Subject: Tracked robot chassis for schools

Hello,

We supply robotics equipment to technical schools and clubs, and need a four-track skid-steer robot chassis, each track with its own drive. Students add the battery and controller. We expect to sell 500 a year.

With 4 kg spread over its top it should reach at least 0.25 m/s on the level. It should also turn on the spot on vinyl floors (friction about 0.6) all through an hour's lesson. It has to straddle an object 50 mm high and 200 mm wide, and cross a 30 mm door sill. Use is indoors, dry but dusty.

It is stored on a shelf 650 mm long and 400 mm deep, and a teacher carries it, so the bare chassis may weigh 4 kg at most.

Our battery gives 12 V. Our driver has four channels limited to 3 A each, with keyed 2 x 3 sockets at 2.54 mm pitch, and sits near the middle of the robot. Its counting inputs take 3.3 V, and we want each track's travel read to 1 mm. The controller board bolts down on four M3 holes, 75 by 74 mm apart. Students will bolt on much else with M3 screws, so give them plenty of places. A broken track must be repairable in class with hand tools.

We want to sell it at about 450 euros, so a built chassis should cost us no more than 280. I know you are a small sheet-metal and turning shop. Two people will assemble it at a bench with hand tools and an arbor press, and any dedicated tool has to pay for itself within two years' sales.

Could you send us a proposal?

Regards,
Purchasing, teaching equipment

---

**What turning on the spot costs**

The hardest steady duty is the turn on the spot. I allow 3 kg for the chassis, so 7 kg in all, or 17 N on each track. If the middle of each track's contact lies 140 mm ahead of the robot's centre and 148 mm to the side, the floor's friction splits almost evenly between sideways scrub and pull along the track. The pull is 0.69 x 0.6 x 17 = 7 N. On a sprocket of 25 mm pitch radius that is 0.18 N m, and I estimate 0.21 N m with the track's own drag.

A stock 12 V gearmotor with a 37 mm spur gearbox at 67:1 is rated at 0.28 N m and 0.9 A, and runs at 148 rpm unloaded. The same motor at 30:1 would be twice as fast but give only 0.13 N m, so it loses. Stall is 1.18 N m at 3.5 A. The driver's 3 A limit brings that to 1.0 N m, or 40 N of pull, and this is the peak load for everything in the drive.

The other load case comes from the floor. I leave out suspension, because sixteen sprung arms with their pivots would eat into the 280 euros. A rigid chassis on an uneven floor can stand on two opposite tracks, so each must carry 34 N, and at a sill's edge one wheel may take all of it.

**Where the motor goes**

The simplest track unit has the motor on the same line as the road wheels. That axis is 28.7 mm above the floor, and an 18.5 mm gearbox radius would leave 10 mm underneath, which fails the 50 mm object. So I raise the sprocket 49.5 mm above the road wheels and put it at the outer end. The gearbox then clears the floor by 59.7 mm, and the track rises at about 49 degrees to meet a sill. The track's nose also reaches 17 mm past the gearbox, so it meets a wall first.

Each unit has four road wheels 54.5 mm apart, and an idler above them to carry the top run. The sprocket sits directly on the gearbox shaft. A second bearing beyond it would need another plate outside the track. The price is overhang: at 40 N the pull alone puts about 75 N on the outer end of the gearbox's bronze bush, 6 mm out from the gearbox face, since the load stands 29.6 mm from that face and the shaft's tail runs 21 mm behind it. The shaft itself sees 40 x 23.6 / 21.2 = 45 MPa in bending.

**Sheet metal for the frame**

One deck joins the four units. It is 486 x 240 x 2.5 mm in 6061-T6. A steel deck of that size would weigh 2.2 kg against 0.8 kg and take the chassis past 4 kg. If the robot rests on its end wheels, the deck bends with at most 3.5 N m. Across its most perforated line between those wheels, 122 mm of metal remains, which gives 27 MPa. At 500 a year it is laser cut, and its 152 M3 clearance holes need no tool. Four of them take the controller board.

Each unit hangs from a 2 mm side plate in 5052-H32, which folds at a 2 mm inside radius. Two folded tabs per plate replace separate brackets. With 34 N on the track and 15 N of scrub at the floor, the tabs see 2.6 N m. Two screws hold each tab; if only 20 mm of width round each carries the bend, that is about 49 MPa with both tabs sharing, against a yield of about 160 MPa. With all the load on an end wheel, the nearer tab takes most of it. On a single screw it could see about 195 MPa and yield; the second screw halves that to about 98 MPa if both share evenly, which needs a test. One flat blank serves both hands, folded one way or the other. The plates also carry slots, spare M3 holes and a second motor seat.

**Twenty wheels without the weight**

A solid aluminium wheel, 47 mm across and 21 mm wide, weighs 98 g. Twenty make 2 kg, again too much. I use two 2 mm discs held 17 mm apart by three brass standoffs, with a flanged 4 x 7 mm ball bearing pressed into each; the shields keep most dust out. The forty discs weigh 0.28 kg. At 20,000 a year a stamping die should be priced. The bearing seat is reamed after anodising, so that the coat does not close it.

The axles are turned from 8 mm hexagon bar in 303 stainless, so a spanner can hold them while the screws at both ends are tightened. The 3.98 mm journal sees 61 MPa with 34 N on one wheel, and 130 MPa if that wheel also takes the 15 N of scrub.

**A track that can be opened**

A one-piece rubber belt would need a mould for its whole 616 mm loop, and a torn one is scrap. Separate links need one small mould, which 156,000 a year must pay for. I make them in acetal with a 7.9 mm pitch, 78 to a track, hinged on 1.5 mm steel pins. At 40 N the three knuckles that turn on each pin average about 1.5 MPa. A knurl at one end of each pin grips the link, and a student can drive the pin out with a punch.

The sprocket is two laser-cut discs 28 mm apart, with 20 teeth. That is wider than the road wheels' 17 mm, so the teeth enter windows outside the strips that the wheels roll on. Guide horns run between the wheel discs with 0.4 mm of room each side. One of the three sprocket screws stands 0.8 mm further out than the others, so the discs only go together with their teeth in line. A turned hub carries both discs and stops on the end of the motor shaft, which sets the sprocket in line with the wheels.

The idler's axle sits in a slot with 11 mm of travel. I estimate that this changes the loop by 8.3 mm, just over one link, so a worn track can be tightened until a link can come out.

**Counting, wiring and building**

A ring magnet with 11 pole pairs on the sprocket would give 44 edges a turn, or 3.6 mm each. On the motor's spindle it gives 44 x 67.2 = 2,957 edges, or 0.05 mm of track. Two Hall sensors read it on a small round board soldered to the motor's tabs. The board makes its own 3.3 V, and its resettable fuse cuts off a jammed track. A 280 mm six-wire lead runs from each board to the driver's socket. The front pair passes through two 13 mm deck holes with chamfered edges; the rear pair hangs below the deck.

For assembly, with hand tools and an arbor press, bearings are pressed into the discs and the wheels built on their axles. Side plates go under the deck, then motors, wheels and sprockets. The hub's set screws are tightened before the track covers them, so changing a motor means opening its track. The track is wrapped round with the idler low and closed with a pin. The idler is then pushed up until the top run sags 3 to 5 mm.

**Against the brief**

- Payload, 4 kg: to be tested. On a flat floor each track carries only half the load that I sized for. With 34 N on one end wheel the nearer tab sees about 98 MPa against 160, but only if its two screws share the load evenly. If they don't, the plates must be thicker.
- Speed, 0.25 m/s: met. Even at rated torque the motor turns 148 x (1 - 0.28/1.18) = 113 rpm, which is 0.30 m/s.
- Turning at friction 0.6: to be tested. On a flat floor it takes about 0.21 N m against 0.28, but part of that is my estimate of the track's drag, and a robot left standing on two tracks needs twice as much from their motors, 0.42 N m, which is past their rating. So the deck must twist enough on an uneven floor to keep every track below 17 x 0.28/0.21 = 23 N. At 3.3 kg the chassis brings each to 18 N, which allows 5 N more on one track of a pair and 5 N less on the other, 296 mm apart, or 1.5 N m of twist. The bare deck's stiffness is 26 GPa x 1,250 mm4 = 32.5 N m2, so over the 188 mm between the front and rear tabs it turns 1.5 x 0.188 / 32.5 = 0.0087 rad, and one track can stand 2.6 mm out of the plane of the other three. A sound vinyl floor should be flatter than that over the robot's length, but a stiff part bolted across the middle of the deck would take this freedom away. Before release, an hour's turning on such a floor with the payload bolted on must show that the motors stay within their rating. If they don't, the motors must be stronger and the fuses on their boards larger, and their cost and weight have to be found. At 0.9, as on rubber mats, the scrub alone takes 0.27 N m and the rating is used up.
- Object 50 x 200 mm: met, with 59.7 mm under the gearboxes and 230 mm between the axle screws. Beside the tracks the side plates hang 22 mm above the floor.
- Sill, 30 mm: to be tested. The front tracks meet it with their 49 degree slope, but the rear ones meet it with their inner ends, which are nearly upright at that height, so there the cleats' grip decides. If they can't climb it, those ends need a slope too.
- Shelf, 650 x 400 mm: met, 588 x 337 mm over the tracks.
- Mass, 4 kg: met, about 3.3 kg: deck 0.8, side plates 0.3, wheels and axles 0.7, tracks 0.6, gearmotors 0.6 and the rest 0.3. That is 0.3 kg over my allowance and adds 4% to the loads above.
- 12 V, 3 A, 3.3 V and the driver's sockets: the ratings and plugs match, but the order of the contacts stays open until the buyer gives it. The driver's limit must stay on, because stall is 3.5 A.
- Travel to 1 mm: to be tested. An edge is 0.05 mm, but play in the gears and in the inner sprocket disc's bore can add to it at each reversal, and slip on the floor is not seen. The 0.1 mm of room at the hub's flat is worth 2 x 0.1/3 x 25 = 1.7 mm if the hub screw's grip slips, so that grip must be worked out for 1.0 N m, or the bore made closer.
- Controller board and M3 places: met, with four holes 75 by 74 mm apart and 132 more free in the deck.
- Dust: to be tested. The wheel bearings are shielded, the track pins and gearbox bush are not.
- Track repair in class: to be tested with students.
- 280 euros and the two-year payback: not costed. The rigid frame, stock gearmotors, laser-cut plates and only high-count pieces on dedicated tools all serve them. Pinning 312 links is the labour to watch. Parts, tools and labour need prices before we make an offer.

Two other weak spots remain. The gearbox bush will wear before the ball bearings do, so its life must be tested, and a short one calls for the second bearing. Each road wheel's axle also hangs on one M3 screw against 34 N x 27.6 mm = 0.94 N m, and 0.43 N m more when that wheel scrubs, so those screws have thread lock and need a check now and then. The tightening torque that keeps their joints closed has to be worked out. The model doesn't have the stronger motors and larger fuses.

design.py (build123d, millimetres) builds the pieces and their assembly, and ends with product, the parts list, where each made piece names the folder of its shop programs. Its other words: bodies: what moves as one, the first standing still; joins: how the copies of a body hold; joints: a tree, each at 0 in the pose drawn; loops: pins that close a linkage; couples: gears, screws, belts and cables; rolls: how it runs on the floor; cables: drawn only; order: each copy with the way it comes from, and how far; show: about six seconds of the product at work; along: threaded on before the wire is fixed; carries: the load of its use; yearly: how many are made in a year; spec: the ratings, loads, sizes and flows of such a product; drives: what moves each axis; tools: tool points with their payload; tolerances: datums, sizes and fits that matter, by piece. Part 1 of 2:

FILE: design.py
"""Four-track skid-steer robot chassis: a perforated deck on four track modules."""

from math import acos, asin, atan2, cos, degrees, dist, hypot, pi, radians, sin, sqrt, tan

from build123d import *


# Clearance holes and tap drills
M3_HOLE, M4_HOLE = 3.4, 4.3
AXLE_HOLE, SPROCKET_HOLE = 3.2, 3.1  # close on M3: they set the height of a wheel and the timing of the teeth
M2_CORE, M3_CORE, M4_CORE = 1.6, 2.5, 3.3

# Layout of one module: x from the middle of the deck, z above the row of road wheels
ROAD_X = [222 - 54.5 * k for k in range(4)]
IDLER_X, IDLER_Z = 117, 52
IDLER_SLOT_ANGLE, IDLER_TRAVEL = 110, (-4, 7)  # sets the track's tension, over the length of one link
SPROCKET_X, SPROCKET_Z = 265.5, 49.5
PLATE_Y, PLATE_TOP = 120, 82
WHEELS = [(x, 0) for x in ROAD_X] + [(IDLER_X, IDLER_Z)]
CORNERS = {"front left": (1, 1), "front right": (1, -1), "rear right": (-1, -1), "rear left": (-1, 1)}

# Deck
DECK_L, DECK_W, DECK_T, DECK_CORNER = 486, 2 * PLATE_Y, 2.5, 7
DECK_COLUMNS = [223, 194, 165, 130, 101, 72]
DECK_ROW, DECK_ROW_PITCH, DECK_ROWS = 112.5, 11.5, 5
DECK_SCREW_X = [DECK_COLUMNS[k] for k in (0, 1, 3, 4)]  # two to each tab: on a single screw it could yield
DECK_QUADS = [(DECK_COLUMNS[1], 19), (DECK_COLUMNS[1], 42.5), (156, 19), (156, 50.5), (DECK_COLUMNS[4], 19), (87, 39), (29, 39)]
DECK_BOARD_X, DECK_BOARD_Y = [-13, 62], 37
DECK_SLOT_W = 3.5
END_SLOT_X, END_SLOT_L = 232, 126
SHORT_SLOT_X, SHORT_SLOT_Y, SHORT_SLOT_L = DECK_COLUMNS[3:5], 41.5, 32
CABLE_HOLE_X, CABLE_HOLE_D, CABLE_HOLE_CHAMFER = [175, DECK_COLUMNS[4]], 13, 0.4

# Gearmotor: 37 mm spur gearbox on a size 520 motor
GEARBOX_D, GEARBOX_L = 37, 22
GEARBOX_CIRCLE, GEARBOX_THREAD = 31, 4
BOSS_D, BOSS_L, SHAFT_OFFSET = 12, 6, 7
SHAFT_D, SHAFT_FLAT, SHAFT_L, SHAFT_FLAT_L, SHAFT_PLAY = 6, 5.4, 21, 12, 0.02  # as on a JGB37, from its face
CAN_D, CAN_L, CAN_WALL, CAP_L = 33, 24, 1, 3.2
SPINDLE_D, TAIL_BOSS_D = 2, 6.4
TAG_Y, TAG_W, TAG_T = 12, 2, 0.5
# Four spur stages, 67:1 in all, from the motor on: module, pinion teeth, wheel teeth, from z, to z
STAGES = [(0.4, 12, 32, -19.8, -17.2), (0.5, 10, 28, -16.8, -13.8), (0.5, 10, 30, -13.4, -10.2), (0.6, 10, 30, -9.8, -5.2)]
PROFILE_SHIFT, BACKLASH, GEAR_PIN_D, BUSH_D, SHAFT_TAIL_D = 0.4, 0.08, 2, 9, 3
GEAR_ROOM = (-20, -5)
MOTOR_X = SPROCKET_X - SHAFT_OFFSET
MOTOR_SCREW_ANGLES = [-90, -30, 30, 90]

# Encoder and its JST XH socket
BOARD_D, BOARD_T, BOARD_BORE, BOARD_GAP = 33, 1.2, 7, 1.5
BOARD_Z = -(GEARBOX_L + CAN_L + BOARD_GAP)
TAG_HOLE, POLE_HOLE = 2.2, 0.95
MAGNET_D, MAGNET_L, MAGNET_GAP, MAGNET_HUB, MAGNET_BORE = 14, 5, 1.6, 10, SPINDLE_D - 0.02
HALL_R, HALL_ANGLES, HALL_PIN_PITCH, HALL_HOLE = 8.8, [135, 225], 1.27, 0.75
POLES, POLE_PITCH, POLE_X, POLE_PIN = 6, 2.5, 10.5, 0.64
SOCKET_W, SOCKET_H, SOCKET_L, SOCKET_BACK, SOCKET_WALL = 17.4, 6.1, 7, 2.2, 0.8
PLUG_L, CONTACT_GRIP = 7.5, 0.04
POLE_Y = [POLE_PITCH * (k - (POLES - 1) / 2) for k in range(POLES)]

# Motor leads, 280 long: the sleeves of the front pair run up through the outer cable hole, along the deck and down through the inner one
SLEEVE_D, SLEEVE_BEND_R, SLEEVE_SLOPE, WIRE_RING_R = 5, 20, 45, 1.5
# The rear pair hangs under the deck, where each free end is stowed in a clip
SLEEVE_SAG = 15
DRIVER_PLUG, DRIVER_PITCH, DRIVER_PLUG_X, DRIVER_PLUG_DROP = (7.8, 5.2, 14), 2.54, 18, 6
CLIP_X, CLIP_Y, CLIP_PAD, CLIP_W, CLIP_T, CLIP_ROOM = 50, 9, 14, 6, 1.2, (8, 6)

# Side plate
PLATE_T, BEND_R, TAB_W, PLATE_BOTTOM = 2, 2, 15, -6.5
TABS = [(94, 141), (186, 232)]
TAB_HOLE_X = [DECK_COLUMNS[k] for k in (4, 3, 1, 0)]
NOTCH_Z, NOSE_R, TAIL_X = PLATE_TOP - 4.5, 20.5, 47
BOSS_HOLE = 12.4
SPARE_SEAT, SPARE_SEAT_HOLES = (190, 52.5), 19
SLANT_X, SLANT_Z, SLANT_PITCH, SLANT_L, SLANT_W, SLANT_ANGLE = [120.5, 175.5, 230.5], 26, 11, 15, 3, 48
SPARE_HOLES = [(95, 13.5), (149.5, 13.5), (204, 13.5), (257, 14.5), (221.5, 45.5)]
LAMP_HOLES_AT, LAMP_HOLE_PITCH, LAMP_HOLE_D = (145, 60.5), 8, 2.5

# Wheels
DISC_D, DISC_T, WHEEL_GAP, WHEEL_SCREW_R = 47, 2, 17, 8.5
WHEEL_WINDOW = (12, 18.5, 70, 1)  # inner and outer radius, angle, corner radius
BEARING_BORE, BEARING_D, BEARING_W, FLANGE_D, FLANGE_T, RACE_D = 4, 7, 2.5, 8.2, 0.6, 5.2  # MF74ZZ
BEARING_SEAT = BEARING_D - 0.01  # N7
AXLE_AF, AXLE_SHOULDER, END_PLAY = 8, 16.5, 0.4  # a spanner holds the hexagon while the screws are tightened
JOURNAL_D = BEARING_BORE - 0.02  # slips into the inner rings
WHEEL_W = WHEEL_GAP + 2 * DISC_T
AXLE_L = AXLE_SHOULDER + WHEEL_W + 2 * FLANGE_T + END_PLAY
END_CHAMFER, AXLE_FOOT_D, SHOULDER_D = 0.3, 7.6, 5  # the shoulder meets the inner ring only
AXLE_ROOT_THREAD, AXLE_TIP_THREAD, TAP_ROOM, RETAINER_L = 7, 4.8, 2, 4
IDLER_WASHER = (7, 0.5)
TRACK_Y = PLATE_Y + AXLE_SHOULDER + FLANGE_T + WHEEL_W / 2
STANDOFF_AF, STANDOFF_THREAD = 5, 7.5
SPOKE_ANGLES = {1: [95, 35, 30, 60, 85], -1: [55, 110, 70, 115, 110]}

# Track
LINK_PITCH, LINK_W, LINKS = 7.9, 42, 78
KNUCKLE_R, KNUCKLE_PLAY = 1.8, 0.25
HINGE_HOLES = [1.7, 1.55]  # the trailing knuckles turn on the pin; the leading ones hold it straight across the link
KNUCKLE_EDGES = [3.6, 12.3, 17.7]
CLEAT_H, CLEAT_TOP, CLEAT_FOOT, CLEAT_L = 3.4, (-3.9, -2.3), (-4.5, -0.7), 40
RIB_T, RIB_H = 0.9, 2.4
HORN_Y, HORN_H, HORN_T, HORN_L, HORN_TIP = 7.2, 4.8, 1.8, 3.8, (2.2, 1.3)
TOOTH_WINDOW, WINDOW_MOUTH = 2.8, 4  # the flared mouth leads in a tooth that comes 1 off centre
PIN_D, PIN_L, KNURL_D, KNURL_L = 1.5, LINK_W - 0.4, 1.6, 2.7  # only the ridges of the knurl bite into the knuckle
HINGE_X = [(HINGE_HOLES[0] - PIN_D - LINK_PITCH) / 2, LINK_PITCH / 2]  # the trailing hole is set in to take up its play
PIN_PROFILE = [(0, 0), (KNURL_D / 2, 0), (KNURL_D / 2, KNURL_L), (PIN_D / 2, KNURL_L + 0.2), (PIN_D / 2, PIN_L - 0.3), (PIN_D / 2 - 0.3, PIN_L), (0, PIN_L)]
LINK_SWING = (-25, 40)  # what a hinge allows, outward and round a wheel
LIFT_OFF = (4.5, 16)  # the links leave the floor so far past an end wheel, on this radius
AXLE_Z = DISC_D / 2 + KNUCKLE_R + CLEAT_H

# Sprocket
TEETH, SPROCKET_D, SEAT_R, FLANK_ANGLE = 20, 55, 1.95, 30
PITCH_R = LINK_PITCH / 2 / sin(pi / TEETH)
SPROCKET_GAP, INDEX_R, INDEX_D = 28, 17.5, 2.8
SPROCKET_SCREW_R = [11.3, 10.5, 10.5]  # the screw by the index hole stands further out, so the discs only go together with their teeth in line
SPROCKET_WINDOW = (13, 20, 62, 1)
HUB_D, HUB_GAP, HUB_PLAY, HUB_CHAMFER, HUB_THREAD = 12, 1, 0.2, 0.4, 15.5
HUB_START = BOSS_L - PLATE_T + HUB_GAP
HUB_BORE_L = SHAFT_L - BOSS_L - HUB_GAP  # pushed home on the shaft's end, the sprocket is in line with the wheels
HUB_FLAT, HUB_FLAT_START = 5.2, 6.3  # drives the inner disc
SET_SCREW_D, SET_SCREW_L, SET_SCREW_AT = 3, 3, 3.8  # one on the shaft's flat, one a quarter turn on
HUB_L = TRACK_Y + SPROCKET_GAP / 2 - PLATE_Y - HUB_START

ON_FLOOR = (Align.CENTER, Align.CENTER, Align.MIN)
HANGING = (Align.CENTER, Align.CENTER, Align.MAX)


def polar(radius, angle, centre=(0, 0)):
    return centre[0] + radius * cos(radians(angle)), centre[1] + radius * sin(radians(angle))


def bearing_of(start, end):
    return degrees(atan2(end[1] - start[1], end[0] - start[0]))


def four_ways(x, y):
    return [(sx * x, sy * y) for sx in (1, -1) for sy in (1, -1)]


def ring_of_three(radii, z):
    return [Rot(0, 0, 120 * k) * Pos(radius, 0, z) for k, radius in enumerate(radii)]


def deck_holes():
    field = [(x, DECK_ROW - k * DECK_ROW_PITCH) for x in DECK_COLUMNS for k in range(DECK_ROWS)]
    board = [(x, side * DECK_BOARD_Y) for x in DECK_BOARD_X for side in (1, -1)]
    return [p for x, y in field + DECK_QUADS for p in four_ways(x, y)] + board


def make_deck():
    with BuildPart() as deck:
        with BuildSketch() as blank:
            Rectangle(DECK_L, DECK_W)
            chamfer(blank.vertices(), DECK_CORNER)
            with Locations(*deck_holes()):
                Circle(M3_HOLE / 2, mode=Mode.SUBTRACT)
            with Locations(*[(end * x, 0) for x in CABLE_HOLE_X for end in (1, -1)]):
                Circle(CABLE_HOLE_D / 2, mode=Mode.SUBTRACT)
            with Locations((END_SLOT_X, 0), (-END_SLOT_X, 0)):
                SlotOverall(END_SLOT_L, DECK_SLOT_W, rotation=90, mode=Mode.SUBTRACT)
            with Locations(*[p for x in SHORT_SLOT_X for p in four_ways(x, SHORT_SLOT_Y)]):
                SlotOverall(SHORT_SLOT_L, DECK_SLOT_W, rotation=90, mode=Mode.SUBTRACT)
        extrude(amount=DECK_T)
        chamfer(deck.edges().filter_by(GeomType.CIRCLE).filter_by(lambda e: e.radius > DECK_SLOT_W), CABLE_HOLE_CHAMFER)
    return deck.part


def side_plate_web():
    """The upright part of the side plate, up to where the tabs start to bend."""
    bend_z = PLATE_TOP - BEND_R - PLATE_T
    motor = (MOTOR_X, SPROCKET_Z)
    nose_top, nose_bottom = polar(NOSE_R, 80, motor), polar(NOSE_R, -50, motor)
    inner, outer = TABS[0][0], TABS[1][1]
    shoulder = (outer, nose_top[1] + (nose_top[0] - outer) * tan(radians(10)))
    throat = polar(-15, 40, nose_bottom)
    with BuildSketch() as web:
        with BuildLine():
            FilletPolyline(nose_bottom, throat, (throat[0], 10), (245, 8.5), (232, PLATE_BOTTOM), (TAIL_X, PLATE_BOTTOM),
                           (TAIL_X, 12), (inner, 29), (inner, bend_z), radius=[14, 4, 12, 8, 6, 6, 8])
            Polyline((inner, bend_z), (TABS[0][1], bend_z), (TABS[0][1], NOTCH_Z), (TABS[1][0], NOTCH_Z), (TABS[1][0], bend_z), (outer, bend_z))
            FilletPolyline((outer, bend_z), shoulder, nose_top, radius=2.5)
            ThreePointArc(nose_top, polar(NOSE_R, 0, motor), nose_bottom)
        make_face()
        # Seats for a 37 mm gearmotor, at the nose and a spare one
        with Locations((SPROCKET_X, SPROCKET_Z), SPARE_SEAT):
            Circle(BOSS_HOLE / 2, mode=Mode.SUBTRACT)
        spare_motor = (SPARE_SEAT[0], SPARE_SEAT[1] - SHAFT_OFFSET)
        with Locations(*[polar(GEARBOX_CIRCLE / 2, a, motor) for a in MOTOR_SCREW_ANGLES],
                       *[polar(GEARBOX_CIRCLE / 2, a + 90, spare_motor) for a in MOTOR_SCREW_ANGLES], *SPARE_HOLES):
            Circle(M3_HOLE / 2, mode=Mode.SUBTRACT)
        # Axles: holes for the road wheels, and a slot for the idler
        with Locations(*[(x, 0) for x in ROAD_X]):
            Circle(AXLE_HOLE / 2, mode=Mode.SUBTRACT)
        with Locations(polar(sum(IDLER_TRAVEL) / 2, IDLER_SLOT_ANGLE, (IDLER_X, IDLER_Z))):
            SlotCenterToCenter(IDLER_TRAVEL[1] - IDLER_TRAVEL[0], AXLE_HOLE, rotation=IDLER_SLOT_ANGLE, mode=Mode.SUBTRACT)
        with Locations(*[polar(SPARE_SEAT_HOLES / 2, a, SPARE_SEAT) for a in (0, 180)]):
            Circle(LAMP_HOLE_D / 2, mode=Mode.SUBTRACT)
        with Locations(LAMP_HOLES_AT), GridLocations(LAMP_HOLE_PITCH, LAMP_HOLE_PITCH, 6, 2):
            Circle(LAMP_HOLE_D / 2, mode=Mode.SUBTRACT)
        with Locations(*[(x, SLANT_Z) for x in SLANT_X]), GridLocations(SLANT_PITCH, 0, 3, 1):
            SlotOverall(SLANT_L, SLANT_W, rotation=SLANT_ANGLE, mode=Mode.SUBTRACT)
    return web.sketch


def make_side_plate_a():
    """Front left and rear right. The outer face lies at y = 0, the road wheels at z = 0."""
    web, outer_r = side_plate_web(), BEND_R + PLATE_T
    bend_z = PLATE_TOP - outer_r
    with BuildPart() as plate:
        with BuildSketch(Plane.XZ):
            add(web)
        extrude(amount=PLATE_T)
        for start, end in TABS:
            with BuildSketch(Plane.YZ.offset(start)):
                with BuildLine():
                    RadiusArc((0, bend_z), (-outer_r, PLATE_TOP), -outer_r)
                    Polyline((-outer_r, PLATE_TOP), (-TAB_W, PLATE_TOP), (-TAB_W, PLATE_TOP - PLATE_T), (-outer_r, PLATE_TOP - PLATE_T))
                    RadiusArc((-outer_r, PLATE_TOP - PLATE_T), (-PLATE_T, bend_z), BEND_R)
                    Line((-PLATE_T, bend_z), (0, bend_z))
                make_face()
            extrude(amount=end - start)
        with Locations(*[(x, DECK_ROW - PLATE_Y, PLATE_TOP) for x in TAB_HOLE_X]):
            Hole(M3_HOLE / 2, PLATE_T)
    return plate.part


def make_side_plate_b():
    """Front right and rear left: the same blank, folded the other way."""
    other_hand = make_side_plate_a()
    with BuildPart() as plate:
        add(other_hand)
        mirror(about=Plane.XZ, mode=Mode.REPLACE)
    return plate.part


def spoke_windows(inner, outer, angle, corner):
    """Three curved windows, between spokes at 0, 120 and 240 degrees."""
    first, last = 60 - angle / 2, 60 + angle / 2
    with BuildSketch() as window:
        with BuildLine():
            CenterArc((0, 0), inner, first, angle)
            CenterArc((0, 0), outer, first, angle)
            Line(polar(inner, first), polar(outer, first))
            Line(polar(inner, last), polar(outer, last))
        make_face()
        fillet(window.vertices(), corner)
    return [window.sketch.rotate(Axis.Z, 120 * k) for k in range(3)]


def make_wheel_disc():
    windows = spoke_windows(*WHEEL_WINDOW)
    with BuildPart() as disc:
        with BuildSketch():
            Circle(DISC_D / 2)
            add(windows, mode=Mode.SUBTRACT)
            with PolarLocations(WHEEL_SCREW_R, 3):
                Circle(M3_HOLE / 2, mode=Mode.SUBTRACT)
        extrude(amount=DISC_T)
        Hole(BEARING_SEAT / 2)  # press seat of an MF74 bearing
    return disc.part


def sprocket_blank():
    """Teeth, windows, screw holes and the index hole that lines up the teeth of both discs."""
    windows = spoke_windows(*SPROCKET_WINDOW)
    seat = (PITCH_R - KNUCKLE_R + SEAT_R, 0)
    upper, lower = polar(SEAT_R, 90 + FLANK_ANGLE, seat), polar(SEAT_R, -90 - FLANK_ANGLE, seat)
    with BuildSketch() as gap:
        with BuildLine():
            ThreePointArc(upper, polar(SEAT_R, 180, seat), lower)
            Polyline(lower, polar(4.5, -FLANK_ANGLE, lower), polar(4.5, FLANK_ANGLE, upper), upper)
        make_face()
    with BuildSketch() as blank:
        Circle(SPROCKET_D / 2)
        with PolarLocations(0, TEETH):
            add(gap.sketch, mode=Mode.SUBTRACT)
        add(windows, mode=Mode.SUBTRACT)
        with Locations(*ring_of_three(SPROCKET_SCREW_R, 0)):
            Circle(SPROCKET_HOLE / 2, mode=Mode.SUBTRACT)
        with Locations((INDEX_R, 0)):
            Circle(INDEX_D / 2, mode=Mode.SUBTRACT)
    return blank.sketch


def make_outer_sprocket():
    blank = sprocket_blank()
    with BuildPart() as disc:
        extrude(blank, DISC_T)
        Hole(M4_HOLE / 2)
    return disc.part


def make_inner_sprocket():
    blank = sprocket_blank()
    with BuildPart() as disc:
        extrude(blank, DISC_T)
        with BuildSketch():
            Circle((HUB_D + HUB_PLAY) / 2)
            with Locations((0, HUB_FLAT + HUB_PLAY / 2)):
                Rectangle(HUB_D, HUB_D, align=(Align.CENTER, Align.MIN), mode=Mode.SUBTRACT)
        extrude(amount=DISC_T, mode=Mode.SUBTRACT)
    return disc.part


def make_hub():
    with BuildPart() as hub:
        Cylinder(HUB_D / 2, HUB_L, align=ON_FLOOR)
        Cylinder(SHAFT_D / 2, HUB_BORE_L, align=ON_FLOOR, mode=Mode.SUBTRACT)  # H7, for the 6 mm D shaft
        chamfer(hub.edges().filter_by(GeomType.CIRCLE).filter_by(lambda e: e.radius > SHAFT_D / 2 or e.center().Z < 1), HUB_CHAMFER)
        Hole(M4_CORE / 2)
        with Locations((0, 0, HUB_L)):
            Cylinder(2, HUB_THREAD, align=HANGING, mode=Mode.SUBTRACT)
        with Locations((0, 0, SET_SCREW_AT)):
            for rotation in ((-90, 0, 0), (0, -90, 0)):
                Cylinder(SET_SCREW_D / 2, HUB_D, rotation=rotation, align=ON_FLOOR, mode=Mode.SUBTRACT)
        with Locations((0, HUB_FLAT, HUB_FLAT_START)):
            Box(HUB_D, HUB_D, HUB_L, align=(Align.CENTER, Align.MIN, Align.MIN), mode=Mode.SUBTRACT)
    return hub.part


def make_axle():
    with BuildPart() as axle:
        with BuildSketch():
            RegularPolygon(AXLE_AF / 2, 6, major_radius=False)
        extrude(amount=AXLE_SHOULDER)
        with BuildSketch(Plane.XZ):
            Polygon((0, 0), (AXLE_FOOT_D / 2, 0), (AXLE_AF, AXLE_AF - AXLE_FOOT_D / 2), (AXLE_AF, AXLE_SHOULDER - AXLE_AF + SHOULDER_D / 2),
                    (SHOULDER_D / 2, AXLE_SHOULDER), (0, AXLE_SHOULDER), align=None)
        revolve(axis=Axis.Z, mode=Mode.INTERSECT)
        Cylinder(JOURNAL_D / 2, AXLE_L, align=ON_FLOOR)
        chamfer(axle.edges().sort_by(Axis.Z)[-1], END_CHAMFER)
        Cylinder(1.5, AXLE_ROOT_THREAD, align=ON_FLOOR, mode=Mode.SUBTRACT)
        Cylinder(M3_CORE / 2, AXLE_ROOT_THREAD + TAP_ROOM, align=ON_FLOOR, mode=Mode.SUBTRACT)
        with Locations((0, 0, AXLE_L)):
            Cylinder(1, AXLE_TIP_THREAD, align=HANGING, mode=Mode.SUBTRACT)
            Cylinder(M2_CORE / 2, AXLE_TIP_THREAD + TAP_ROOM, align=HANGING, mode=Mode.SUBTRACT)
    return axle.part


def across(y):
    """A sketch plane of the track link, x along the track and z outward, that extrudes toward -y."""
    return Plane.XZ.offset(-y)


def knuckle_spans():
    """Where the leading and the trailing knuckles lie across the link, as (from, to)."""
    middle, inner, outer = KNUCKLE_EDGES
    side = KNUCKLE_PLAY / 2
    leading = [(middle + side, inner - side), (outer + side, LINK_W / 2)]
    trailing = [(inner + side, outer - side)]
    both_sides = lambda spans: spans + [(-b, -a) for a, b in spans]
    return both_sides(leading), both_sides(trailing) + [(side - middle, middle - side)]


def tooth_window():
    """The room for a tooth between two knuckles, flared toward the sprocket."""
    half = LINK_PITCH / 2
    with BuildPart() as window:
        with BuildSketch(across(WINDOW_MOUTH / 2)):
            Polygon((-half, -KNUCKLE_R), (half, -KNUCKLE_R), (half, CLEAT_H), (CLEAT_TOP[1], CLEAT_H), (KNUCKLE_R - half, 0), (-half, 0), align=None)
            with Locations((-half, 0)):
                Circle(KNUCKLE_R, mode=Mode.SUBTRACT)
        extrude(amount=WINDOW_MOUTH)
        with BuildSketch(Plane.YZ):
            side = [(WINDOW_MOUTH / 2, -KNUCKLE_R), (TOOTH_WINDOW / 2, 0), (TOOTH_WINDOW / 2, CLEAT_H)]
            Polygon(*side, *[(-y, z) for y, z in side[::-1]], align=None)
        extrude(amount=half, both=True, mode=Mode.INTERSECT)
    return window.part


def make_track_link():
    """Hinges along y at x = -+ half a pitch; the cleat points to +z, the guide horns to -z."""
    half, room = LINK_PITCH / 2, KNUCKLE_R + KNUCKLE_PLAY
    (leading, trailing), window = knuckle_spans(), tooth_window()
    with BuildPart() as link:
        # Cleat with sloping ends, bridging the knuckles of the link behind
        with BuildSketch(across(CLEAT_L / 2)):
            Polygon((CLEAT_FOOT[0], 0), (CLEAT_FOOT[1], 0), (CLEAT_TOP[1], CLEAT_H), (CLEAT_TOP[0], CLEAT_H), align=None)
        extrude(amount=CLEAT_L)
        with BuildSketch(Plane.YZ):
            Trapezoid(CLEAT_L, CLEAT_H, 70, align=(Align.CENTER, Align.MIN))
        extrude(amount=LINK_PITCH, both=True, mode=Mode.INTERSECT)
        with Locations((-half, 0, 0)):
            Cylinder(room, LINK_W, rotation=(90, 0, 0), mode=Mode.SUBTRACT)
        # Floor and knuckles
        Box(LINK_PITCH - 2 * room, LINK_W, KNUCKLE_R, align=HANGING)
        for x, spans in ((half, leading), (-half, trailing)):
            for start, end in spans:
                with BuildSketch(across(end)):
                    with Locations((x, 0)):
                        Circle(KNUCKLE_R)
                    with Locations((x / 2, 0)):
                        Rectangle(half, KNUCKLE_R, align=(Align.CENTER, Align.MAX))
                    if x < 0:
                        Polygon((CLEAT_FOOT[0], 0), (CLEAT_FOOT[1], 0), (CLEAT_TOP[1], CLEAT_H), (CLEAT_TOP[0], CLEAT_H), align=None)
                extrude(amount=end - start)
        # Ribs from the cleat to both ends of each inner leading knuckle, and to the inner end of each outermost one
        for y in [y for start, end in leading for y in (start + RIB_T, end) if abs(y) < CLEAT_L / 2]:
            with BuildSketch(across(y)):
                Polygon((room - half, 0), (half, 0), (half, KNUCKLE_R - 0.3), (room - half, RIB_H), align=None)
            extrude(amount=RIB_T)
        # Guide horns, which run between the discs of the wheels
        for y in (HORN_Y, -HORN_Y):
            with BuildSketch(Plane.XY.offset(-KNUCKLE_R)), Locations((0, y)):
                Rectangle(HORN_L, HORN_T)
            with BuildSketch(Plane.XY.offset(-KNUCKLE_R - HORN_H)), Locations((0, y)):
                Rectangle(*HORN_TIP)
            loft(ruled=True)
        # Windows for the sprocket teeth, and the hinge holes
        for side in (1, -1):
            add(window.moved(Pos(0, side * (SPROCKET_GAP + DISC_T) / 2)), mode=Mode.SUBTRACT)
        for x, hole in zip(HINGE_X, HINGE_HOLES):
            with Locations((x, 0, 0)):
                Cylinder(hole / 2, LINK_W, rotation=(90, 0, 0), mode=Mode.SUBTRACT)
    return link.part


def make_track_pin():
    """The knurled end, at z = 0, grips the outermost knuckle."""
    with BuildPart() as pin:
        with BuildSketch(Plane.XZ):
            Polygon(*PIN_PROFILE, align=None)
        revolve(axis=Axis.Z)
    return pin.part


# Bought parts

def socket_screw(d, length):
    head, key = {3: (5.5, 2.5), 4: (7, 3)}[d]
    with BuildPart() as screw:
        Cylinder(head / 2, d, align=ON_FLOOR)
        chamfer(screw.edges().sort_by(Axis.Z)[-1], 0.25)
        Cylinder(d / 2, length, align=HANGING)
        with BuildSketch(Plane.XY.offset(d)):
            RegularPolygon(key / 2, 6, major_radius=False)
        extrude(amount=-0.55 * d, mode=Mode.SUBTRACT)
    return screw.part


def make_idler_screw():
    """M3 x 8 with a captive washer, which bridges the slot."""
    screw, (across_washer, thickness) = socket_screw(3, 8), IDLER_WASHER
    with BuildPart() as sems:
        with Locations((0, 0, thickness)):
            add(screw)
        Cylinder(across_washer / 2, thickness, align=ON_FLOOR)
    return sems.part


def make_set_screw():
    with BuildPart() as screw:
        Cylinder(SET_SCREW_D / 2, SET_SCREW_L, align=HANGING)
        chamfer(screw.edges().sort_by(Axis.Z)[0], 0.35)
        with BuildSketch():
            RegularPolygon(0.75, 6, major_radius=False)
        extrude(amount=-1.2, mode=Mode.SUBTRACT)
    return screw.part


def make_retaining_screw():
    """M2 pan head with a cross recess and a 5 mm collar."""
    with BuildPart() as screw:
        Cylinder(2, 1.7, align=ON_FLOOR)
        fillet(screw.edges().sort_by(Axis.Z)[-1], 0.8)
        Cylinder(2.5, 0.5, align=ON_FLOOR)
        Cylinder(1, RETAINER_L, align=HANGING)
        with BuildSketch(Plane.XY.offset(1.7)):
            Rectangle(2, 0.5)
            Rectangle(0.5, 2)
        extrude(amount=-1, mode=Mode.SUBTRACT)
    return screw.part


def make_deck_nut():
    with BuildPart() as nut:
        with BuildSketch():
            RegularPolygon(2.75, 6, major_radius=False)
            Circle(1.5, mode=Mode.SUBTRACT)
        extrude(amount=2.4)
    return nut.part


def standoff(length):
    with BuildPart() as post:
        with BuildSketch():
            RegularPolygon(STANDOFF_AF / 2, 6, major_radius=False)
        extrude(amount=length)
        Hole(M3_CORE / 2)
        with Locations((0, 0, 0), (0, 0, length - STANDOFF_THREAD)):
            Cylinder(1.5, STANDOFF_THREAD, align=ON_FLOOR, mode=Mode.SUBTRACT)
    return post.part


def make_short_standoff():
    return standoff(WHEEL_GAP)


def make_long_standoff():
    return standoff(SPROCKET_GAP)


def make_bearing_inner_ring():
    with BuildPart() as ring:
        Cylinder(RACE_D / 2, BEARING_W, align=ON_FLOOR)
        Hole(BEARING_BORE / 2)
    return ring.part


def make_bearing_outer_ring():
    """With its flange at z = 0; balls, cage and shields are drawn as part of it"""
    with BuildPart() as ring:
        Cylinder(BEARING_D / 2, BEARING_W, align=ON_FLOOR)
        Cylinder(FLANGE_D / 2, FLANGE_T, align=ON_FLOOR)
        Hole(RACE_D / 2 + 0.03)
        with Locations((0, 0, 0), (0, 0, BEARING_W)):
            Cylinder(BEARING_D / 2 - 0.4, 0.4, mode=Mode.SUBTRACT)
    return ring.part


# The gearmotor's parts share one frame: z = 0 is the gearbox face, and the output lies toward +x.

def gear_centres():
    """The rotor, the three gear pins and the output shaft."""
    spans = [module * (pinion + wheel) / 2 for module, pinion, wheel, _, _ in STAGES]
    output = (SHAFT_OFFSET, 0)
    first, third = polar(spans[0], 110), polar(spans[3], 215, output)
    chord = dist(first, third)
    corner = acos((spans[1] ** 2 + chord ** 2 - spans[2] ** 2) / (2 * spans[1] * chord))
    return [(0, 0), first, polar(spans[1], bearing_of(first, third) - degrees(corner), first), third, output]


def spur_outline(module, teeth, shift):
    """Involute teeth of 20 degrees, one of them along +x."""
    pressure, pitch_r = radians(20), module * teeth / 2
    base, root, tip = pitch_r * cos(pressure), pitch_r + module * (shift - 1.25), pitch_r + module * (shift + 0.95)
    thick = module * (pi / 2 + 2 * shift * tan(pressure)) - BACKLASH / 2
    involute = lambda angle: tan(angle) - angle
    half = lambda r: degrees(thick / 2 / pitch_r + involute(pressure) - involute(acos(min(1, base / r))))
    radii = (root, (max(root, base) + tip) / 2, tip)
    with BuildSketch() as outline:
        with BuildLine():
            for a in (360 * k / teeth for k in range(teeth)):
                ThreePointArc(*[polar(r, a - half(r)) for r in radii])
                Line(polar(tip, a - half(tip)), polar(tip, a + half(tip)))
                ThreePointArc(*[polar(r, a + half(r)) for r in radii])
                Line(polar(root, a + half(root)), polar(root, a + 360 / teeth - half(root)))
        make_face()
    return outline.sketch


def pinion_of(stage):
    return spur_outline(STAGES[stage][0], STAGES[stage][1], PROFILE_SHIFT)


def wheel_of(stage):
    return spur_outline(STAGES[stage][0], STAGES[stage][2], -PROFILE_SHIFT)


def make_gearbox():
    """Front plate, sleeve and back plate, with the three fixed gear pins."""
    with BuildPart() as box:
        Cylinder(GEARBOX_D / 2, GEARBOX_L, align=HANGING)
        chamfer(box.edges().filter_by(GeomType.CIRCLE), 0.5)
        with BuildSketch(Plane.XY.offset(GEAR_ROOM[0])):
            Circle(GEARBOX_D / 2 - 1)
            with Locations(*gear_centres()[1:4]):
                Circle(GEAR_PIN_D / 2, mode=Mode.SUBTRACT)
        extrude(amount=GEAR_ROOM[1] - GEAR_ROOM[0], mode=Mode.SUBTRACT)
        with Locations((SHAFT_OFFSET, 0)):
            Cylinder(BOSS_D / 2, BOSS_L, align=ON_FLOOR)
        with Locations((SHAFT_OFFSET, 0, BOSS_L)):
            Cylinder(BUSH_D / 2, BOSS_L - GEAR_ROOM[1], align=HANGING, mode=Mode.SUBTRACT)
            Hole(SHAFT_TAIL_D / 2 + 0.02)
        with Locations((0, 0, -GEARBOX_L)):
            Cylinder(3.5, GEARBOX_L + GEAR_ROOM[0], align=ON_FLOOR, mode=Mode.SUBTRACT)
        with PolarLocations(GEARBOX_CIRCLE / 2, 6, 30):
            Cylinder(1.5, GEARBOX_THREAD, align=HANGING, mode=Mode.SUBTRACT)
    return box.part


def make_output_bush():
    with BuildPart() as bush:
        with Locations((0, 0, GEAR_ROOM[1])):
            Cylinder(BUSH_D / 2, BOSS_L - GEAR_ROOM[1], align=ON_FLOOR)
        Hole(SHAFT_D / 2 + 0.01)
    return bush.part


def gear_cluster(stage):
    """The wheel of one stage with the pinion of the next."""
    wheel, pinion = wheel_of(stage), pinion_of(stage + 1)
    start, step, end = STAGES[stage][3], STAGES[stage][4], STAGES[stage + 1][4]
    with BuildPart() as cluster:
        extrude(wheel.moved(Pos(0, 0, start)), step - start, dir=(0, 0, 1))
        extrude(pinion.moved(Pos(0, 0, step)), end - step, dir=(0, 0, 1))
        with Locations((0, 0, GEAR_ROOM[0] + 0.1)):
            Cylinder(1.6, GEAR_ROOM[1] - GEAR_ROOM[0] - 0.2, align=ON_FLOOR)
        Hole(GEAR_PIN_D / 2 + 0.02)
    return cluster.part


def make_first_gear():
    return gear_cluster(0)


def make_second_gear():
    return gear_cluster(1)


def make_third_gear():
    return gear_cluster(2)


def make_output_shaft():
    wheel, (start, end) = wheel_of(3), STAGES[3][3:]
    with BuildPart() as shaft:
        with Locations((0, 0, start)):
            Cylinder((SHAFT_D - SHAFT_PLAY) / 2, SHAFT_L - start, align=ON_FLOOR)
        chamfer(shaft.edges().sort_by(Axis.Z)[-1], 0.5)
        Cylinder(SHAFT_TAIL_D / 2, GEARBOX_L - 0.2, align=HANGING)  # its tail runs in the back plate
        extrude(wheel.moved(Pos(0, 0, start)), end - start, dir=(0, 0, 1))
        with Locations((0, SHAFT_FLAT - SHAFT_D / 2, SHAFT_L)):
            Box(SHAFT_D, SHAFT_D, SHAFT_FLAT_L, align=(Align.CENTER, Align.MIN, Align.MAX), mode=Mode.SUBTRACT)
    return shaft.part


def make_motor_can():
    with BuildPart() as can:
        with Locations((0, 0, -GEARBOX_L)):
            Cylinder(CAN_D / 2, CAN_L - CAP_L, align=HANGING)
        fillet(can.edges().sort_by(Axis.Z)[-1], 1.2)
        with Locations((0, 0, -GEARBOX_L - CAN_WALL)):
            Cylinder(CAN_D / 2 - CAN_WALL, CAN_L, align=HANGING, mode=Mode.SUBTRACT)
        # Two ferrite arcs
        with BuildSketch(Plane.XY.offset(-GEARBOX_L - 3)):
            Circle(CAN_D / 2 - CAN_WALL)
            Circle(11.8, mode=Mode.SUBTRACT)
            Rectangle(CAN_D, 8, mode=Mode.SUBTRACT)
        extrude(amount=-12)
        Hole(SPINDLE_D / 2 + 0.02)
        with Locations((0, 0, CAP_L - GEARBOX_L - CAN_L)):
            Box(CAN_D, 3, 2.5, align=ON_FLOOR, mode=Mode.SUBTRACT)
    return can.part


def make_brush_cap():
    back = -GEARBOX_L - CAN_L
    with BuildPart() as cap:
        with Locations((0, 0, back)):
            Cylinder(CAN_D / 2, CAP_L + 2.5, align=ON_FLOOR)
        with BuildSketch(Plane.XY.offset(back + CAP_L)):
            Circle(CAN_D / 2)
            Rectangle(CAN_D, 3, mode=Mode.SUBTRACT)
            Circle(2.6)
        extrude(amount=2.5, mode=Mode.SUBTRACT)  # leaves the two brush arms, whose ends key the can
        with Locations((0, 0, back)):
            Cylinder(TAIL_BOSS_D / 2, BOARD_GAP + BOARD_T + 1, align=HANGING)
        with Locations((0, TAG_Y, back), (0, -TAG_Y, back)):
            Box(TAG_W + 2, TAG_T + 1.5, BOARD_GAP, align=HANGING)
            Box(TAG_W, TAG_T, BOARD_GAP + BOARD_T + 1.5, align=HANGING)
        with Locations((0, 0, back)):
            Hole(SPINDLE_D / 2 + 0.02)
    return cap.part


def make_motor_rotor():
    """Pinion, three-pole armature and commutator on the spindle; the windings are left out"""
    tail, pinion, pinion_end = BOARD_Z - BOARD_T - MAGNET_GAP - MAGNET_L, pinion_of(0), STAGES[0][4]
    with BuildPart() as rotor:
        with BuildSketch(Plane.XY.offset(-GEARBOX_L - 4.5)):
            Circle(11.4)
            Circle(9.6, mode=Mode.SUBTRACT)
            with PolarLocations(10.5, 3, 60):
                Rectangle(4, 2.4, mode=Mode.SUBTRACT)
            with PolarLocations(5, 3):
                Rectangle(10, 8)
        extrude(amount=-9)
        with Locations((0, 0, tail)):
            Cylinder(SPINDLE_D / 2, pinion_end - tail, align=ON_FLOOR)
        with Locations((0, 0, CAP_L - GEARBOX_L - CAN_L + 0.1)):
            Cylinder(2.5, 6, align=ON_FLOOR)
        extrude(pinion.moved(Pos(0, 0, pinion_end)), GEARBOX_L + pinion_end - 0.1, dir=(0, 0, -1))
    return rotor.part


# The encoder's parts share the board's frame: z = 0 is its underside, and the socket opens toward +x.

def make_encoder_board():
    with BuildPart() as board:
        with BuildSketch():
            Circle(BOARD_D / 2)
            Circle(BOARD_BORE / 2, mode=Mode.SUBTRACT)
            with Locations((0, TAG_Y), (0, -TAG_Y)):
                Circle(TAG_HOLE / 2, mode=Mode.SUBTRACT)
            with Locations(*[(POLE_X, y) for y in POLE_Y]):
                Circle(POLE_HOLE / 2, mode=Mode.SUBTRACT)
            with Locations(*[Rot(0, 0, a) * Pos(HALL_R, 0) for a in HALL_ANGLES]), GridLocations(0, HALL_PIN_PITCH, 1, 3):
                Circle(HALL_HOLE / 2, mode=Mode.SUBTRACT)
        extrude(amount=BOARD_T)
    return board.part


def make_encoder_magnet():
    with BuildPart() as magnet:
        with Locations((0, 0, BOARD_T + MAGNET_GAP)):
            Cylinder(MAGNET_D / 2, MAGNET_L - 2, align=ON_FLOOR)
            Cylinder(MAGNET_HUB / 2, MAGNET_L, align=ON_FLOOR)
        chamfer(magnet.edges().sort_by(Axis.Z)[-1], 0.4)
        Hole(MAGNET_BORE / 2)  # a light press on the spindle
    return magnet.part


def make_lead_socket():
    """JST S6B-XH-A, side entry."""
    back, pin_z = POLE_X + SOCKET_BACK, BOARD_T + SOCKET_H / 2
    along = (Align.MIN, Align.CENTER, Align.CENTER)
    with BuildPart() as socket:
        with Locations((back, 0, pin_z)):
            Box(SOCKET_L, SOCKET_W, SOCKET_H, align=along)
        with Locations(*[(POLE_X - SOCKET_BACK, side * (SOCKET_W / 2 - 0.6), pin_z - SOCKET_H / 4) for side in (1, -1)]):
            Box(2 * SOCKET_BACK, 1.2, SOCKET_H / 2, align=along)
        with Locations((back + 1.5, 0, pin_z)):
            Box(SOCKET_L, SOCKET_W - 2 * SOCKET_WALL, SOCKET_H - 2 * SOCKET_WALL, align=along, mode=Mode.SUBTRACT)
        with Locations(*[(back + 3, y, BOARD_T + SOCKET_H) for y in (POLE_Y[0], POLE_Y[-1])]):
            Box(SOCKET_L, 1.2, 2 * SOCKET_WALL, align=along, mode=Mode.SUBTRACT)  # keyways
        with Locations(*[(POLE_X - POLE_PIN / 2, y, pin_z) for y in POLE_Y]):
            Box(SOCKET_BACK + 6, POLE_PIN, POLE_PIN, align=along)
            Box(POLE_PIN, POLE_PIN, pin_z + 1, align=(Align.MIN, Align.CENTER, Align.MAX))
    return socket.part


def make_lead_plug():
    """JST XHP-6."""
    back, pin_z = POLE_X + SOCKET_BACK, BOARD_T + SOCKET_H / 2
    along = (Align.MIN, Align.CENTER, Align.CENTER)
    with BuildPart() as plug:
        with Locations((back + 1.5, 0, pin_z)):
            Box(PLUG_L, SOCKET_W - 2 * SOCKET_WALL, SOCKET_H - 2 * SOCKET_WALL, align=along)
        with Locations((back + 0.7 + PLUG_L, 0, pin_z)):
            Box(0.8, SOCKET_W, SOCKET_H - 0.4, align=along)
        with Locations(*[(back + 3.5, y, BOARD_T + SOCKET_H - SOCKET_WALL) for y in (POLE_Y[0], POLE_Y[-1])]):
            Box(PLUG_L - 2.5, 1, 1.2, align=along)  # keys
        with Locations(*[(back, y, pin_z) for y in POLE_Y]):
            Box(6.2, POLE_PIN - CONTACT_GRIP, POLE_PIN, align=along, mode=Mode.SUBTRACT)
    return plug.part


def make_driver_plug():
    """Crimp housing with two rows of three contacts and a polarising key; the wires enter at z = 0."""
    width, height, length = DRIVER_PLUG
    with BuildPart() as plug:
        Box(width, height, length, align=ON_FLOOR)
        with Locations((0, height / 2, length)):
            Box(2, 1.6, length / 2, align=HANGING)
        with Locations((0, 0, length)), GridLocations(DRIVER_PITCH, DRIVER_PITCH, 3, 2):
            Box(1, 1, length / 2, align=HANGING, mode=Mode.SUBTRACT)
    return plug.part


def make_lead_clip():
    """A pad that sticks under the deck at z = 0, and a hook that the lead runs through along x."""
    width, height = CLIP_ROOM
    with BuildPart() as clip:
        Box(CLIP_PAD, CLIP_PAD, CLIP_T, align=HANGING)
        with BuildSketch(Plane.YZ), Locations((0, -CLIP_T - height / 2)):
            RectangleRounded(width + 2 * CLIP_T, height + 2 * CLIP_T, 2)
            RectangleRounded(width, height, 0.8, mode=Mode.SUBTRACT)
            with Locations((width / 2, (height - 1) / 2)):
                Rectangle(3 * CLIP_T, 1, mode=Mode.SUBTRACT)
        extrude(amount=CLIP_W / 2, both=True)
    return clip.part


# Where things stand

def track_path():
    """The line of the pins, from the lower run on: for each wheel that it goes round, the straight run before it and the arc, both counted in links."""
    rim, (past, radius) = DISC_D / 2 + KNUCKLE_R, LIFT_OFF
    on_wheel = hypot(rim, LINK_PITCH / 2)
    rounds = [((ROAD_X[0] + past, radius - rim), radius), ((SPROCKET_X, SPROCKET_Z), PITCH_R), ((IDLER_X, IDLER_Z), on_wheel),
              ((ROAD_X[-1], 0), on_wheel), ((ROAD_X[-1] - past, radius - rim), radius)]
    runs = [(bearing_of(a, b) - degrees(asin((rb - ra) / dist(a, b))), sqrt(dist(a, b) ** 2 - (rb - ra) ** 2))
            for (a, ra), (b, rb) in zip(rounds[-1:] + rounds[:-1], rounds)]
    return [(centre, r, heading, length / LINK_PITCH, (onward - heading) % 360 / link_angle(r))
            for (centre, r), (heading, length), (onward, _) in zip(rounds, runs, runs[1:] + runs[:1])]


def link_angle(radius):
    return 2 * degrees(asin(LINK_PITCH / 2 / radius))


def on_path(links):
    """Where a pin stands, so many links from the start of the lower run."""
    for centre, radius, heading, run, arc in PATH:
        if links < run:
            return polar((links - run) * LINK_PITCH, heading, polar(radius, heading - 90, centre))
        if links < run + arc:
            return polar(radius, heading - 90 + (links - run) * link_angle(radius), centre)
        links -= run + arc
    return on_path(links)


def track_pins(advance=0):
    """The pins when the track has moved on by so many links. The first link is drawn in the middle of the lower run."""
    first, loop = (PATH[0][3] - 1) / 2 + advance, sum(run + arc for *_, run, arc in PATH)
    return [on_path((first + k) % LINKS * loop / LINKS) for k in range(LINKS)]


def link_headings(advance=0):
    pins = track_pins(advance)
    return [bearing_of(a, b) for a, b in zip(pins, pins[1:] + pins[:1])]


PATH = track_path()
PINS = track_pins()
MESHING = min(range(LINKS), key=lambda k: -PINS[k][0])
SPROCKET_ANGLE = 180 + (bearing_of((SPROCKET_X, SPROCKET_Z), PINS[MESHING]) + 180 / TEETH) % (360 / TEETH) - 180 / TEETH


def spot(corner, x, y, z):
    """A point of a module in the product's frame."""
    return corner[0] * x, corner[1] * y, AXLE_Z + z


def seat(corner, x, y, z, angle=0, way=1):
    """A frame at that point whose z points outward (way 1) or inward (-1), and whose x is raised by the angle."""
    dx, dz = polar(1, angle)
    return Plane(spot(corner, x, y, z), (corner[0] * dx, 0, dz), (0, corner[1] * way, 0)).location


def link_seats(corner):
    seats = []
    for (x0, z0), (x1, z1) in zip(PINS, PINS[1:] + PINS[:1]):
        middle = spot(corner, (x0 + x1) / 2, TRACK_Y, (z0 + z1) / 2)
        seats.append(Plane(middle, (corner[0] * (x1 - x0), 0, z1 - z0), (corner[0] * (z1 - z0), 0, x0 - x1)).location)
    return seats


def gear_seats(corner):
    """The rotor and the three gear clusters, each turned into mesh with the one that it drives."""
    centres, angle, seats = gear_centres(), -corner[0] * corner[1] * SPROCKET_ANGLE, []
    for stage in reversed(range(len(STAGES))):
        pinion, wheel = STAGES[stage][1:3]
        line = bearing_of(centres[stage + 1], centres[stage])
        angle = line + 180 + 180 / pinion - (angle - line) * wheel / pinion
        seats.insert(0, seat(corner, MOTOR_X, PLATE_Y - PLATE_T, SPROCKET_Z) * Pos(*centres[stage]) * Rot(0, 0, angle))
    return seats


def both_faces(places):
    """The places on the outer face of a wheel, and their like on the inner face."""
    return places + [Rot(180, 0, 0) * p for p in places]

corners = list(CORNERS.values())
wheel_seats = [seat(c, x, TRACK_Y, z, a) for c in corners for (x, z), a in zip(WHEELS, SPOKE_ANGLES[c[0]])]
axle_seats = [seat(c, x, PLATE_Y, z) for c in corners for x, z in WHEELS]
sprocket_seats = [seat(c, SPROCKET_X, TRACK_Y, SPROCKET_Z, SPROCKET_ANGLE) for c in corners]
hub_seats = [seat(c, SPROCKET_X, PLATE_Y + HUB_START, SPROCKET_Z, SPROCKET_ANGLE) for c in corners]
motor_seats = [seat(c, MOTOR_X, PLATE_Y - PLATE_T, SPROCKET_Z) for c in corners]
board_seats = [m * Pos(0, 0, BOARD_Z) * Rot(0, 180, 0) for m in motor_seats]
clip_seats = [Pos(spot(c, CLIP_X, CLIP_Y, PLATE_TOP)) * Rot(0, 0, 90 - 90 * c[1]) for c in corners]
driver_plug_seats = [Plane(spot(c, DRIVER_PLUG_X, CLIP_Y, PLATE_TOP - DRIVER_PLUG_DROP), (0, c[1], 0), (-c[0], 0, 0)).location for c in corners]
deck_screw_spots = [spot(c, x, DECK_ROW, PLATE_TOP) for c in corners for x in DECK_SCREW_X]
bearing_places = both_faces([Pos(0, 0, WHEEL_W / 2 + FLANGE_T) * Rot(180, 0, 0)])
set_screw_places = [Pos(0, SHAFT_FLAT - SHAFT_D / 2 + SET_SCREW_L, SET_SCREW_AT) * Rot(-90, 0, 0),
                    Pos((SHAFT_PLAY - SHAFT_D) / 2 - SET_SCREW_L, 0, SET_SCREW_AT) * Rot(0, -90, 0)]

if __name__ == "__main__":
    deck, plate_a, plate_b = make_deck(), make_side_plate_a(), make_side_plate_b()
    disc, short_standoff, axle = make_wheel_disc(), make_short_standoff(), make_axle()
    inner_ring, outer_ring, retaining_screw = make_bearing_inner_ring(), make_bearing_outer_ring(), make_retaining_screw()
    inner_sprocket, outer_sprocket, long_standoff, hub = make_inner_sprocket(), make_outer_sprocket(), make_long_standoff(), make_hub()
    gearbox, shaft, can, cap, rotor = make_gearbox(), make_output_shaft(), make_motor_can(), make_brush_cap(), make_motor_rotor()
    board, magnet, socket, plug = make_encoder_board(), make_encoder_magnet(), make_lead_socket(), make_lead_plug()
    bush, first_gear, second_gear, third_gear = make_output_bush(), make_first_gear(), make_second_gear(), make_third_gear()
    link, pin, driver_plug, clip = make_track_link(), make_track_pin(), make_driver_plug(), make_lead_clip()
    m3x5, m3x8, m3x12, m4x16 = socket_screw(3, 5), socket_screw(3, 8), socket_screw(3, 12), socket_screw(4, 16)
    idler_screw, set_screw, nut = make_idler_screw(), make_set_screw(), make_deck_nut()
    assembly = Compound(children=[
        Location((0, 0, AXLE_Z + PLATE_TOP)) * deck,  # Deck-1
        Location((0, PLATE_Y, AXLE_Z)) * plate_a,  # Side plate A-1
        Location((0, -PLATE_Y, AXLE_Z), (0, 0, 180)) * plate_a,  # Side plate A-2
        Location((0, -PLATE_Y, AXLE_Z)) * plate_b,  # Side plate B-1
        Location((0, PLATE_Y, AXLE_Z), (0, 0, 180)) * plate_b,  # Side plate B-2
        *[Pos(x, y, z + DECK_T) * m3x12 for x, y, z in deck_screw_spots],  # Deck screw
        *[Pos(x, y, z - PLATE_T) * Rot(180, 0, 0) * nut for x, y, z in deck_screw_spots],  # Deck nut
        *[s * axle for s in axle_seats],  # Axle
        *[seat(c, x, PLATE_Y - PLATE_T, 0, way=-1) * m3x8 for c in corners for x in ROAD_X],  # Axle screw
        *[seat(c, IDLER_X, PLATE_Y - PLATE_T, IDLER_Z, way=-1) * idler_screw for c in corners],  # Idler screw
        *[s * Pos(0, 0, AXLE_L) * retaining_screw for s in axle_seats],  # Retaining screw
        *[s * p * disc for s in wheel_seats for p in both_faces([Pos(0, 0, WHEEL_GAP / 2)])],  # Wheel disc
        *[s * p * short_standoff for s in wheel_seats for p in ring_of_three(3 * [WHEEL_SCREW_R], -WHEEL_GAP / 2)],  # Short standoff
        *[s * p * m3x8 for s in wheel_seats for p in both_faces(ring_of_three(3 * [WHEEL_SCREW_R], WHEEL_W / 2))],  # Wheel screw
        *[s * p * outer_ring for s in wheel_seats for p in bearing_places],  # Bearing outer ring
        *[s * p * inner_ring for s in wheel_seats for p in bearing_places],  # Bearing inner ring
        *[s * Pos(0, 0, SPROCKET_GAP / 2) * outer_sprocket for s in sprocket_seats],  # Outer sprocket
        *[s * Pos(0, 0, -SPROCKET_GAP / 2 - DISC_T) * inner_sprocket for s in sprocket_seats],  # Inner sprocket
        *[s * p * long_standoff for s in sprocket_seats for p in ring_of_three(SPROCKET_SCREW_R, -SPROCKET_GAP / 2)],  # Long standoff
        *[s * p * m3x8 for s in sprocket_seats for p in both_faces(ring_of_three(SPROCKET_SCREW_R, SPROCKET_GAP / 2 + DISC_T))],  # Sprocket screw
        *[s * hub for s in hub_seats],  # Hub
        *[s * Pos(0, 0, HUB_L + DISC_T) * m4x16 for s in hub_seats],  # Hub screw
        *[s * p * set_screw for s in hub_seats for p in set_screw_places],  # Set screw
        *[s * Pos(0, 0, -HUB_START - PLATE_T) * shaft for s in hub_seats],  # Output shaft
        *[s * gearbox for s in motor_seats],  # Gearbox
        *[s * can for s in motor_seats],  # Motor can
        *[s * cap for s in motor_seats],  # Brush cap
        *[s * Pos(SHAFT_OFFSET, 0) * bush for s in motor_seats],  # Output bush
        *[gear_seats(c)[0] * rotor for c in corners],  # Motor rotor
        *[gear_seats(c)[1] * first_gear for c in corners],  # First gear
        *[gear_seats(c)[2] * second_gear for c in corners],  # Second gear
        *[gear_seats(c)[3] * third_gear for c in corners],  # Third gear
        *[s * Pos(*polar(GEARBOX_CIRCLE / 2, a), PLATE_T) * m3x5 for s in motor_seats for a in MOTOR_SCREW_ANGLES],  # Motor screw
        *[s * board for s in board_seats],  # Encoder board
        *[s * magnet for s in board_seats],  # Encoder magnet
        *[s * socket for s in board_seats],  # Lead socket
        *[s * plug for s in board_seats],  # Lead plug
        *[s * driver_plug for s in driver_plug_seats],  # Driver plug
        *[s * clip for s in clip_seats],  # Lead clip
        *[s * link for c in corners for s in link_seats(c)],  # Track link
        *[s * Pos(LINK_PITCH / 2, -c[0] * c[1] * PIN_L / 2, 0) * Rot(-90 * c[0] * c[1], 0, 0) * pin for c in corners for s in link_seats(c)],  # Track pin
    ])


def names(piece, per, group):
    """The copies of a piece in one module or wheel, which has so many of them."""
    return [f"{piece}-{group * per + k + 1}" for k in range(per)]


def thread(male, d, pitch, start, end):
    return {"male": male, "d": d, "pitch": pitch, "from": start, "to": end}


def bought_standoff(length, grams):
    return {"bought": f"hexagon spacer, brass, {STANDOFF_AF} across flats, {length} long, M3 female at both ends", "material": "brass C360", "finish": "brass", "grams": grams,
            "threads": [thread(False, 3, 0.5, [0, 0, 0], [0, 0, STANDOFF_THREAD]), thread(False, 3, 0.5, [0, 0, length], [0, 0, length - STANDOFF_THREAD])]}


GEARMOTOR = "JGB37-520 DC motor 12 V with 67:1 spur gearbox, 148 rpm, rated 0.28 N m at 0.9 A, stall 1.18 N m at 3.5 A"
BEARING = "flanged ball bearing MF74ZZ 4x7x2.5"
ANODISED = {"material": "aluminium 5052-H32", "finish": "#d9dbd8 anodised aluminium"}
pieces = {
    "Deck": {"folder": "deck", **ANODISED, "material": "aluminium 6061-T6"},
    "Side plate A": {"folder": "side_plate_a", **ANODISED},
    "Side plate B": {"folder": "side_plate_b", **ANODISED},
    "Wheel disc": {"folder": "wheel_disc", **ANODISED},
    "Outer sprocket": {"folder": "outer_sprocket", **ANODISED},
    "Inner sprocket": {"folder": "inner_sprocket", **ANODISED},
    "Hub": {"folder": "hub", "material": "aluminium 6061-T6", "finish": "aluminium"},
    "Axle": {"folder": "axle", "material": "stainless steel 303", "finish": "stainless steel"},
    "Track link": {"folder": "track_link", "material": "acetal (POM)", "finish": "#15161c plastic"},
    "Track pin": {"folder": "track_pin", "material": "cold-heading steel C10C", "finish": "blackened steel"},
    "Encoder board": {"folder": "encoder_board", "material": "FR4", "finish": "white plastic"},  # the solder mask
    "Gearbox": {"bought": GEARMOTOR, "material": "zinc", "finish": "#c9c9c4 matt zinc", "grams": 60,
                "threads": [thread(False, 3, 0.5, [*polar(GEARBOX_CIRCLE / 2, a), 0], [*polar(GEARBOX_CIRCLE / 2, a), -GEARBOX_THREAD]) for a in range(30, 360, 60)]},
    "Output shaft": {"bought": GEARMOTOR, "material": "steel", "finish": "steel", "grams": 11},
    "Output bush": {"bought": GEARMOTOR, "material": "sintered bronze", "finish": "bronze", "grams": 2},
    "First gear": {"bought": GEARMOTOR, "material": "steel", "finish": "steel", "grams": 3},
    "Second gear": {"bought": GEARMOTOR, "material": "steel", "finish": "steel", "grams": 3},
    "Third gear": {"bought": GEARMOTOR, "material": "steel", "finish": "steel", "grams": 4},
    "Motor can": {"bought": GEARMOTOR, "material": "steel", "finish": "zinc steel", "grams": 38},
    "Brush cap": {"bought": GEARMOTOR, "material": "PA6", "finish": "black plastic", "grams": 5},
    "Motor rotor": {"bought": GEARMOTOR, "material": "steel", "finish": "copper", "grams": 26},
    "Encoder magnet": {"bought": "encoder ring magnet, 11 pole pairs, 14 x 5, bore 2", "material": "ferrite", "finish": "black plastic", "grams": 2},
    "Lead socket": {"bought": "JST S6B-XH-A socket, 6 poles, 3 A", "material": "PA6", "finish": "white plastic", "grams": 0.8},
    "Lead plug": {"bought": "JST XHP-6 plug of the motor lead, 6 poles, 3 A", "material": "PA6", "finish": "white plastic", "grams": 0.6},
    "Driver plug": {"bought": "2 x 3 keyed crimp plug of the motor lead, 2.54 mm, 3 A, for the 12 V supply from the driver", "material": "PA6", "finish": "black plastic", "grams": 1},
    "Lead clip": {"bought": "self-adhesive cable clip, 14 x 14 pad, for 8 x 6", "material": "PA6", "finish": "white plastic", "grams": 0.5},
    "Bearing outer ring": {"bought": BEARING, "material": "steel", "finish": "steel", "grams": 0.28},
    "Bearing inner ring": {"bought": BEARING, "material": "steel", "finish": "steel", "grams": 0.12},
    "Short standoff": bought_standoff(WHEEL_GAP, 2.1),
    "Long standoff": bought_standoff(SPROCKET_GAP, 3.7),
    "Idler screw": {"bought": "M3x8 socket cap screw with captive 7 mm washer, thread lock", "material": "stainless steel 304", "finish": "stainless steel", "grams": 1,
                    "threads": [thread(True, 3, 0.5, [0, 0, 0], [0, 0, IDLER_WASHER[1] - 8])]},
    "Retaining screw": {"bought": "M2x4 pan head screw with 5 mm collar, cross recess, thread lock", "material": "stainless steel 304", "finish": "stainless steel", "grams": 0.3,
                        "threads": [thread(True, 2, 0.4, [0, 0, 0], [0, 0, -RETAINER_L])]},
    "Deck screw": {"bought": "ISO4762 M3x12 with thread lock", "finish": "stainless steel"},
    "Deck nut": {"bought": "ISO4032 M3", "finish": "stainless steel"},
    "Axle screw": {"bought": "ISO4762 M3x8 with thread lock", "finish": "stainless steel"},
    "Wheel screw": {"bought": "ISO4762 M3x8 with thread lock", "finish": "stainless steel"},
    "Sprocket screw": {"bought": "ISO4762 M3x8 with thread lock", "finish": "stainless steel"},
    "Motor screw": {"bought": "ISO4762 M3x5 with thread lock", "finish": "stainless steel"},
    "Hub screw": {"bought": "ISO4762 M4x16 with thread lock", "finish": "stainless steel"},
    "Set screw": {"bought": "ISO4026 M3x3 with thread lock", "finish": "blackened steel"},
}

PLATES = ["Side plate A-1", "Side plate B-1", "Side plate A-2", "Side plate B-2"]
WHEEL_NAMES = ["road wheel 1", "road wheel 2", "road wheel 3", "road wheel 4", "idler"]
GEAR_TRAIN = ["Motor rotor", "First gear", "Second gear", "Third gear", "Output shaft"]
WIRES = [("red", 1.5), ("black", 1.2), ("yellow", 1.2), ("green", 1.2), ("blue", 1.2), ("white", 1.5)]
TRAVEL = TEETH * LINK_PITCH  # of a track, in one turn of its sprocket
CLOSING_LINK = LINKS // 2  # on the top run
RUN_LINKS, SHOW_STEP = TEETH // 2, 1 / 3

bodies, joins, joints, loops, couples, drives, cables = {"frame": ["Deck-1"]}, [], [], [], [], [], []
order = [{"put": ["Deck-1"]},
         {"put": PLATES, "from": [0, 0, -1], "travel": 20},
         {"put": names("Deck screw", 16, 0), "from": [0, 0, 1], "travel": 15},
         {"put": names("Deck nut", 16, 0), "from": [0, 0, -1], "travel": 10}]


def hinge(name, at):
    return {"name": name, "type": "hinge", "on": "frame", "moves": name, "at": list(at), "axis": [0, 1, 0]}


def link_bends(advance):
    """How far each link is bent against the one behind it."""
    headings = link_headings(advance)
    return [(headings[k] - headings[k - 1] + 180) % 360 - 180 for k in range(LINKS)]
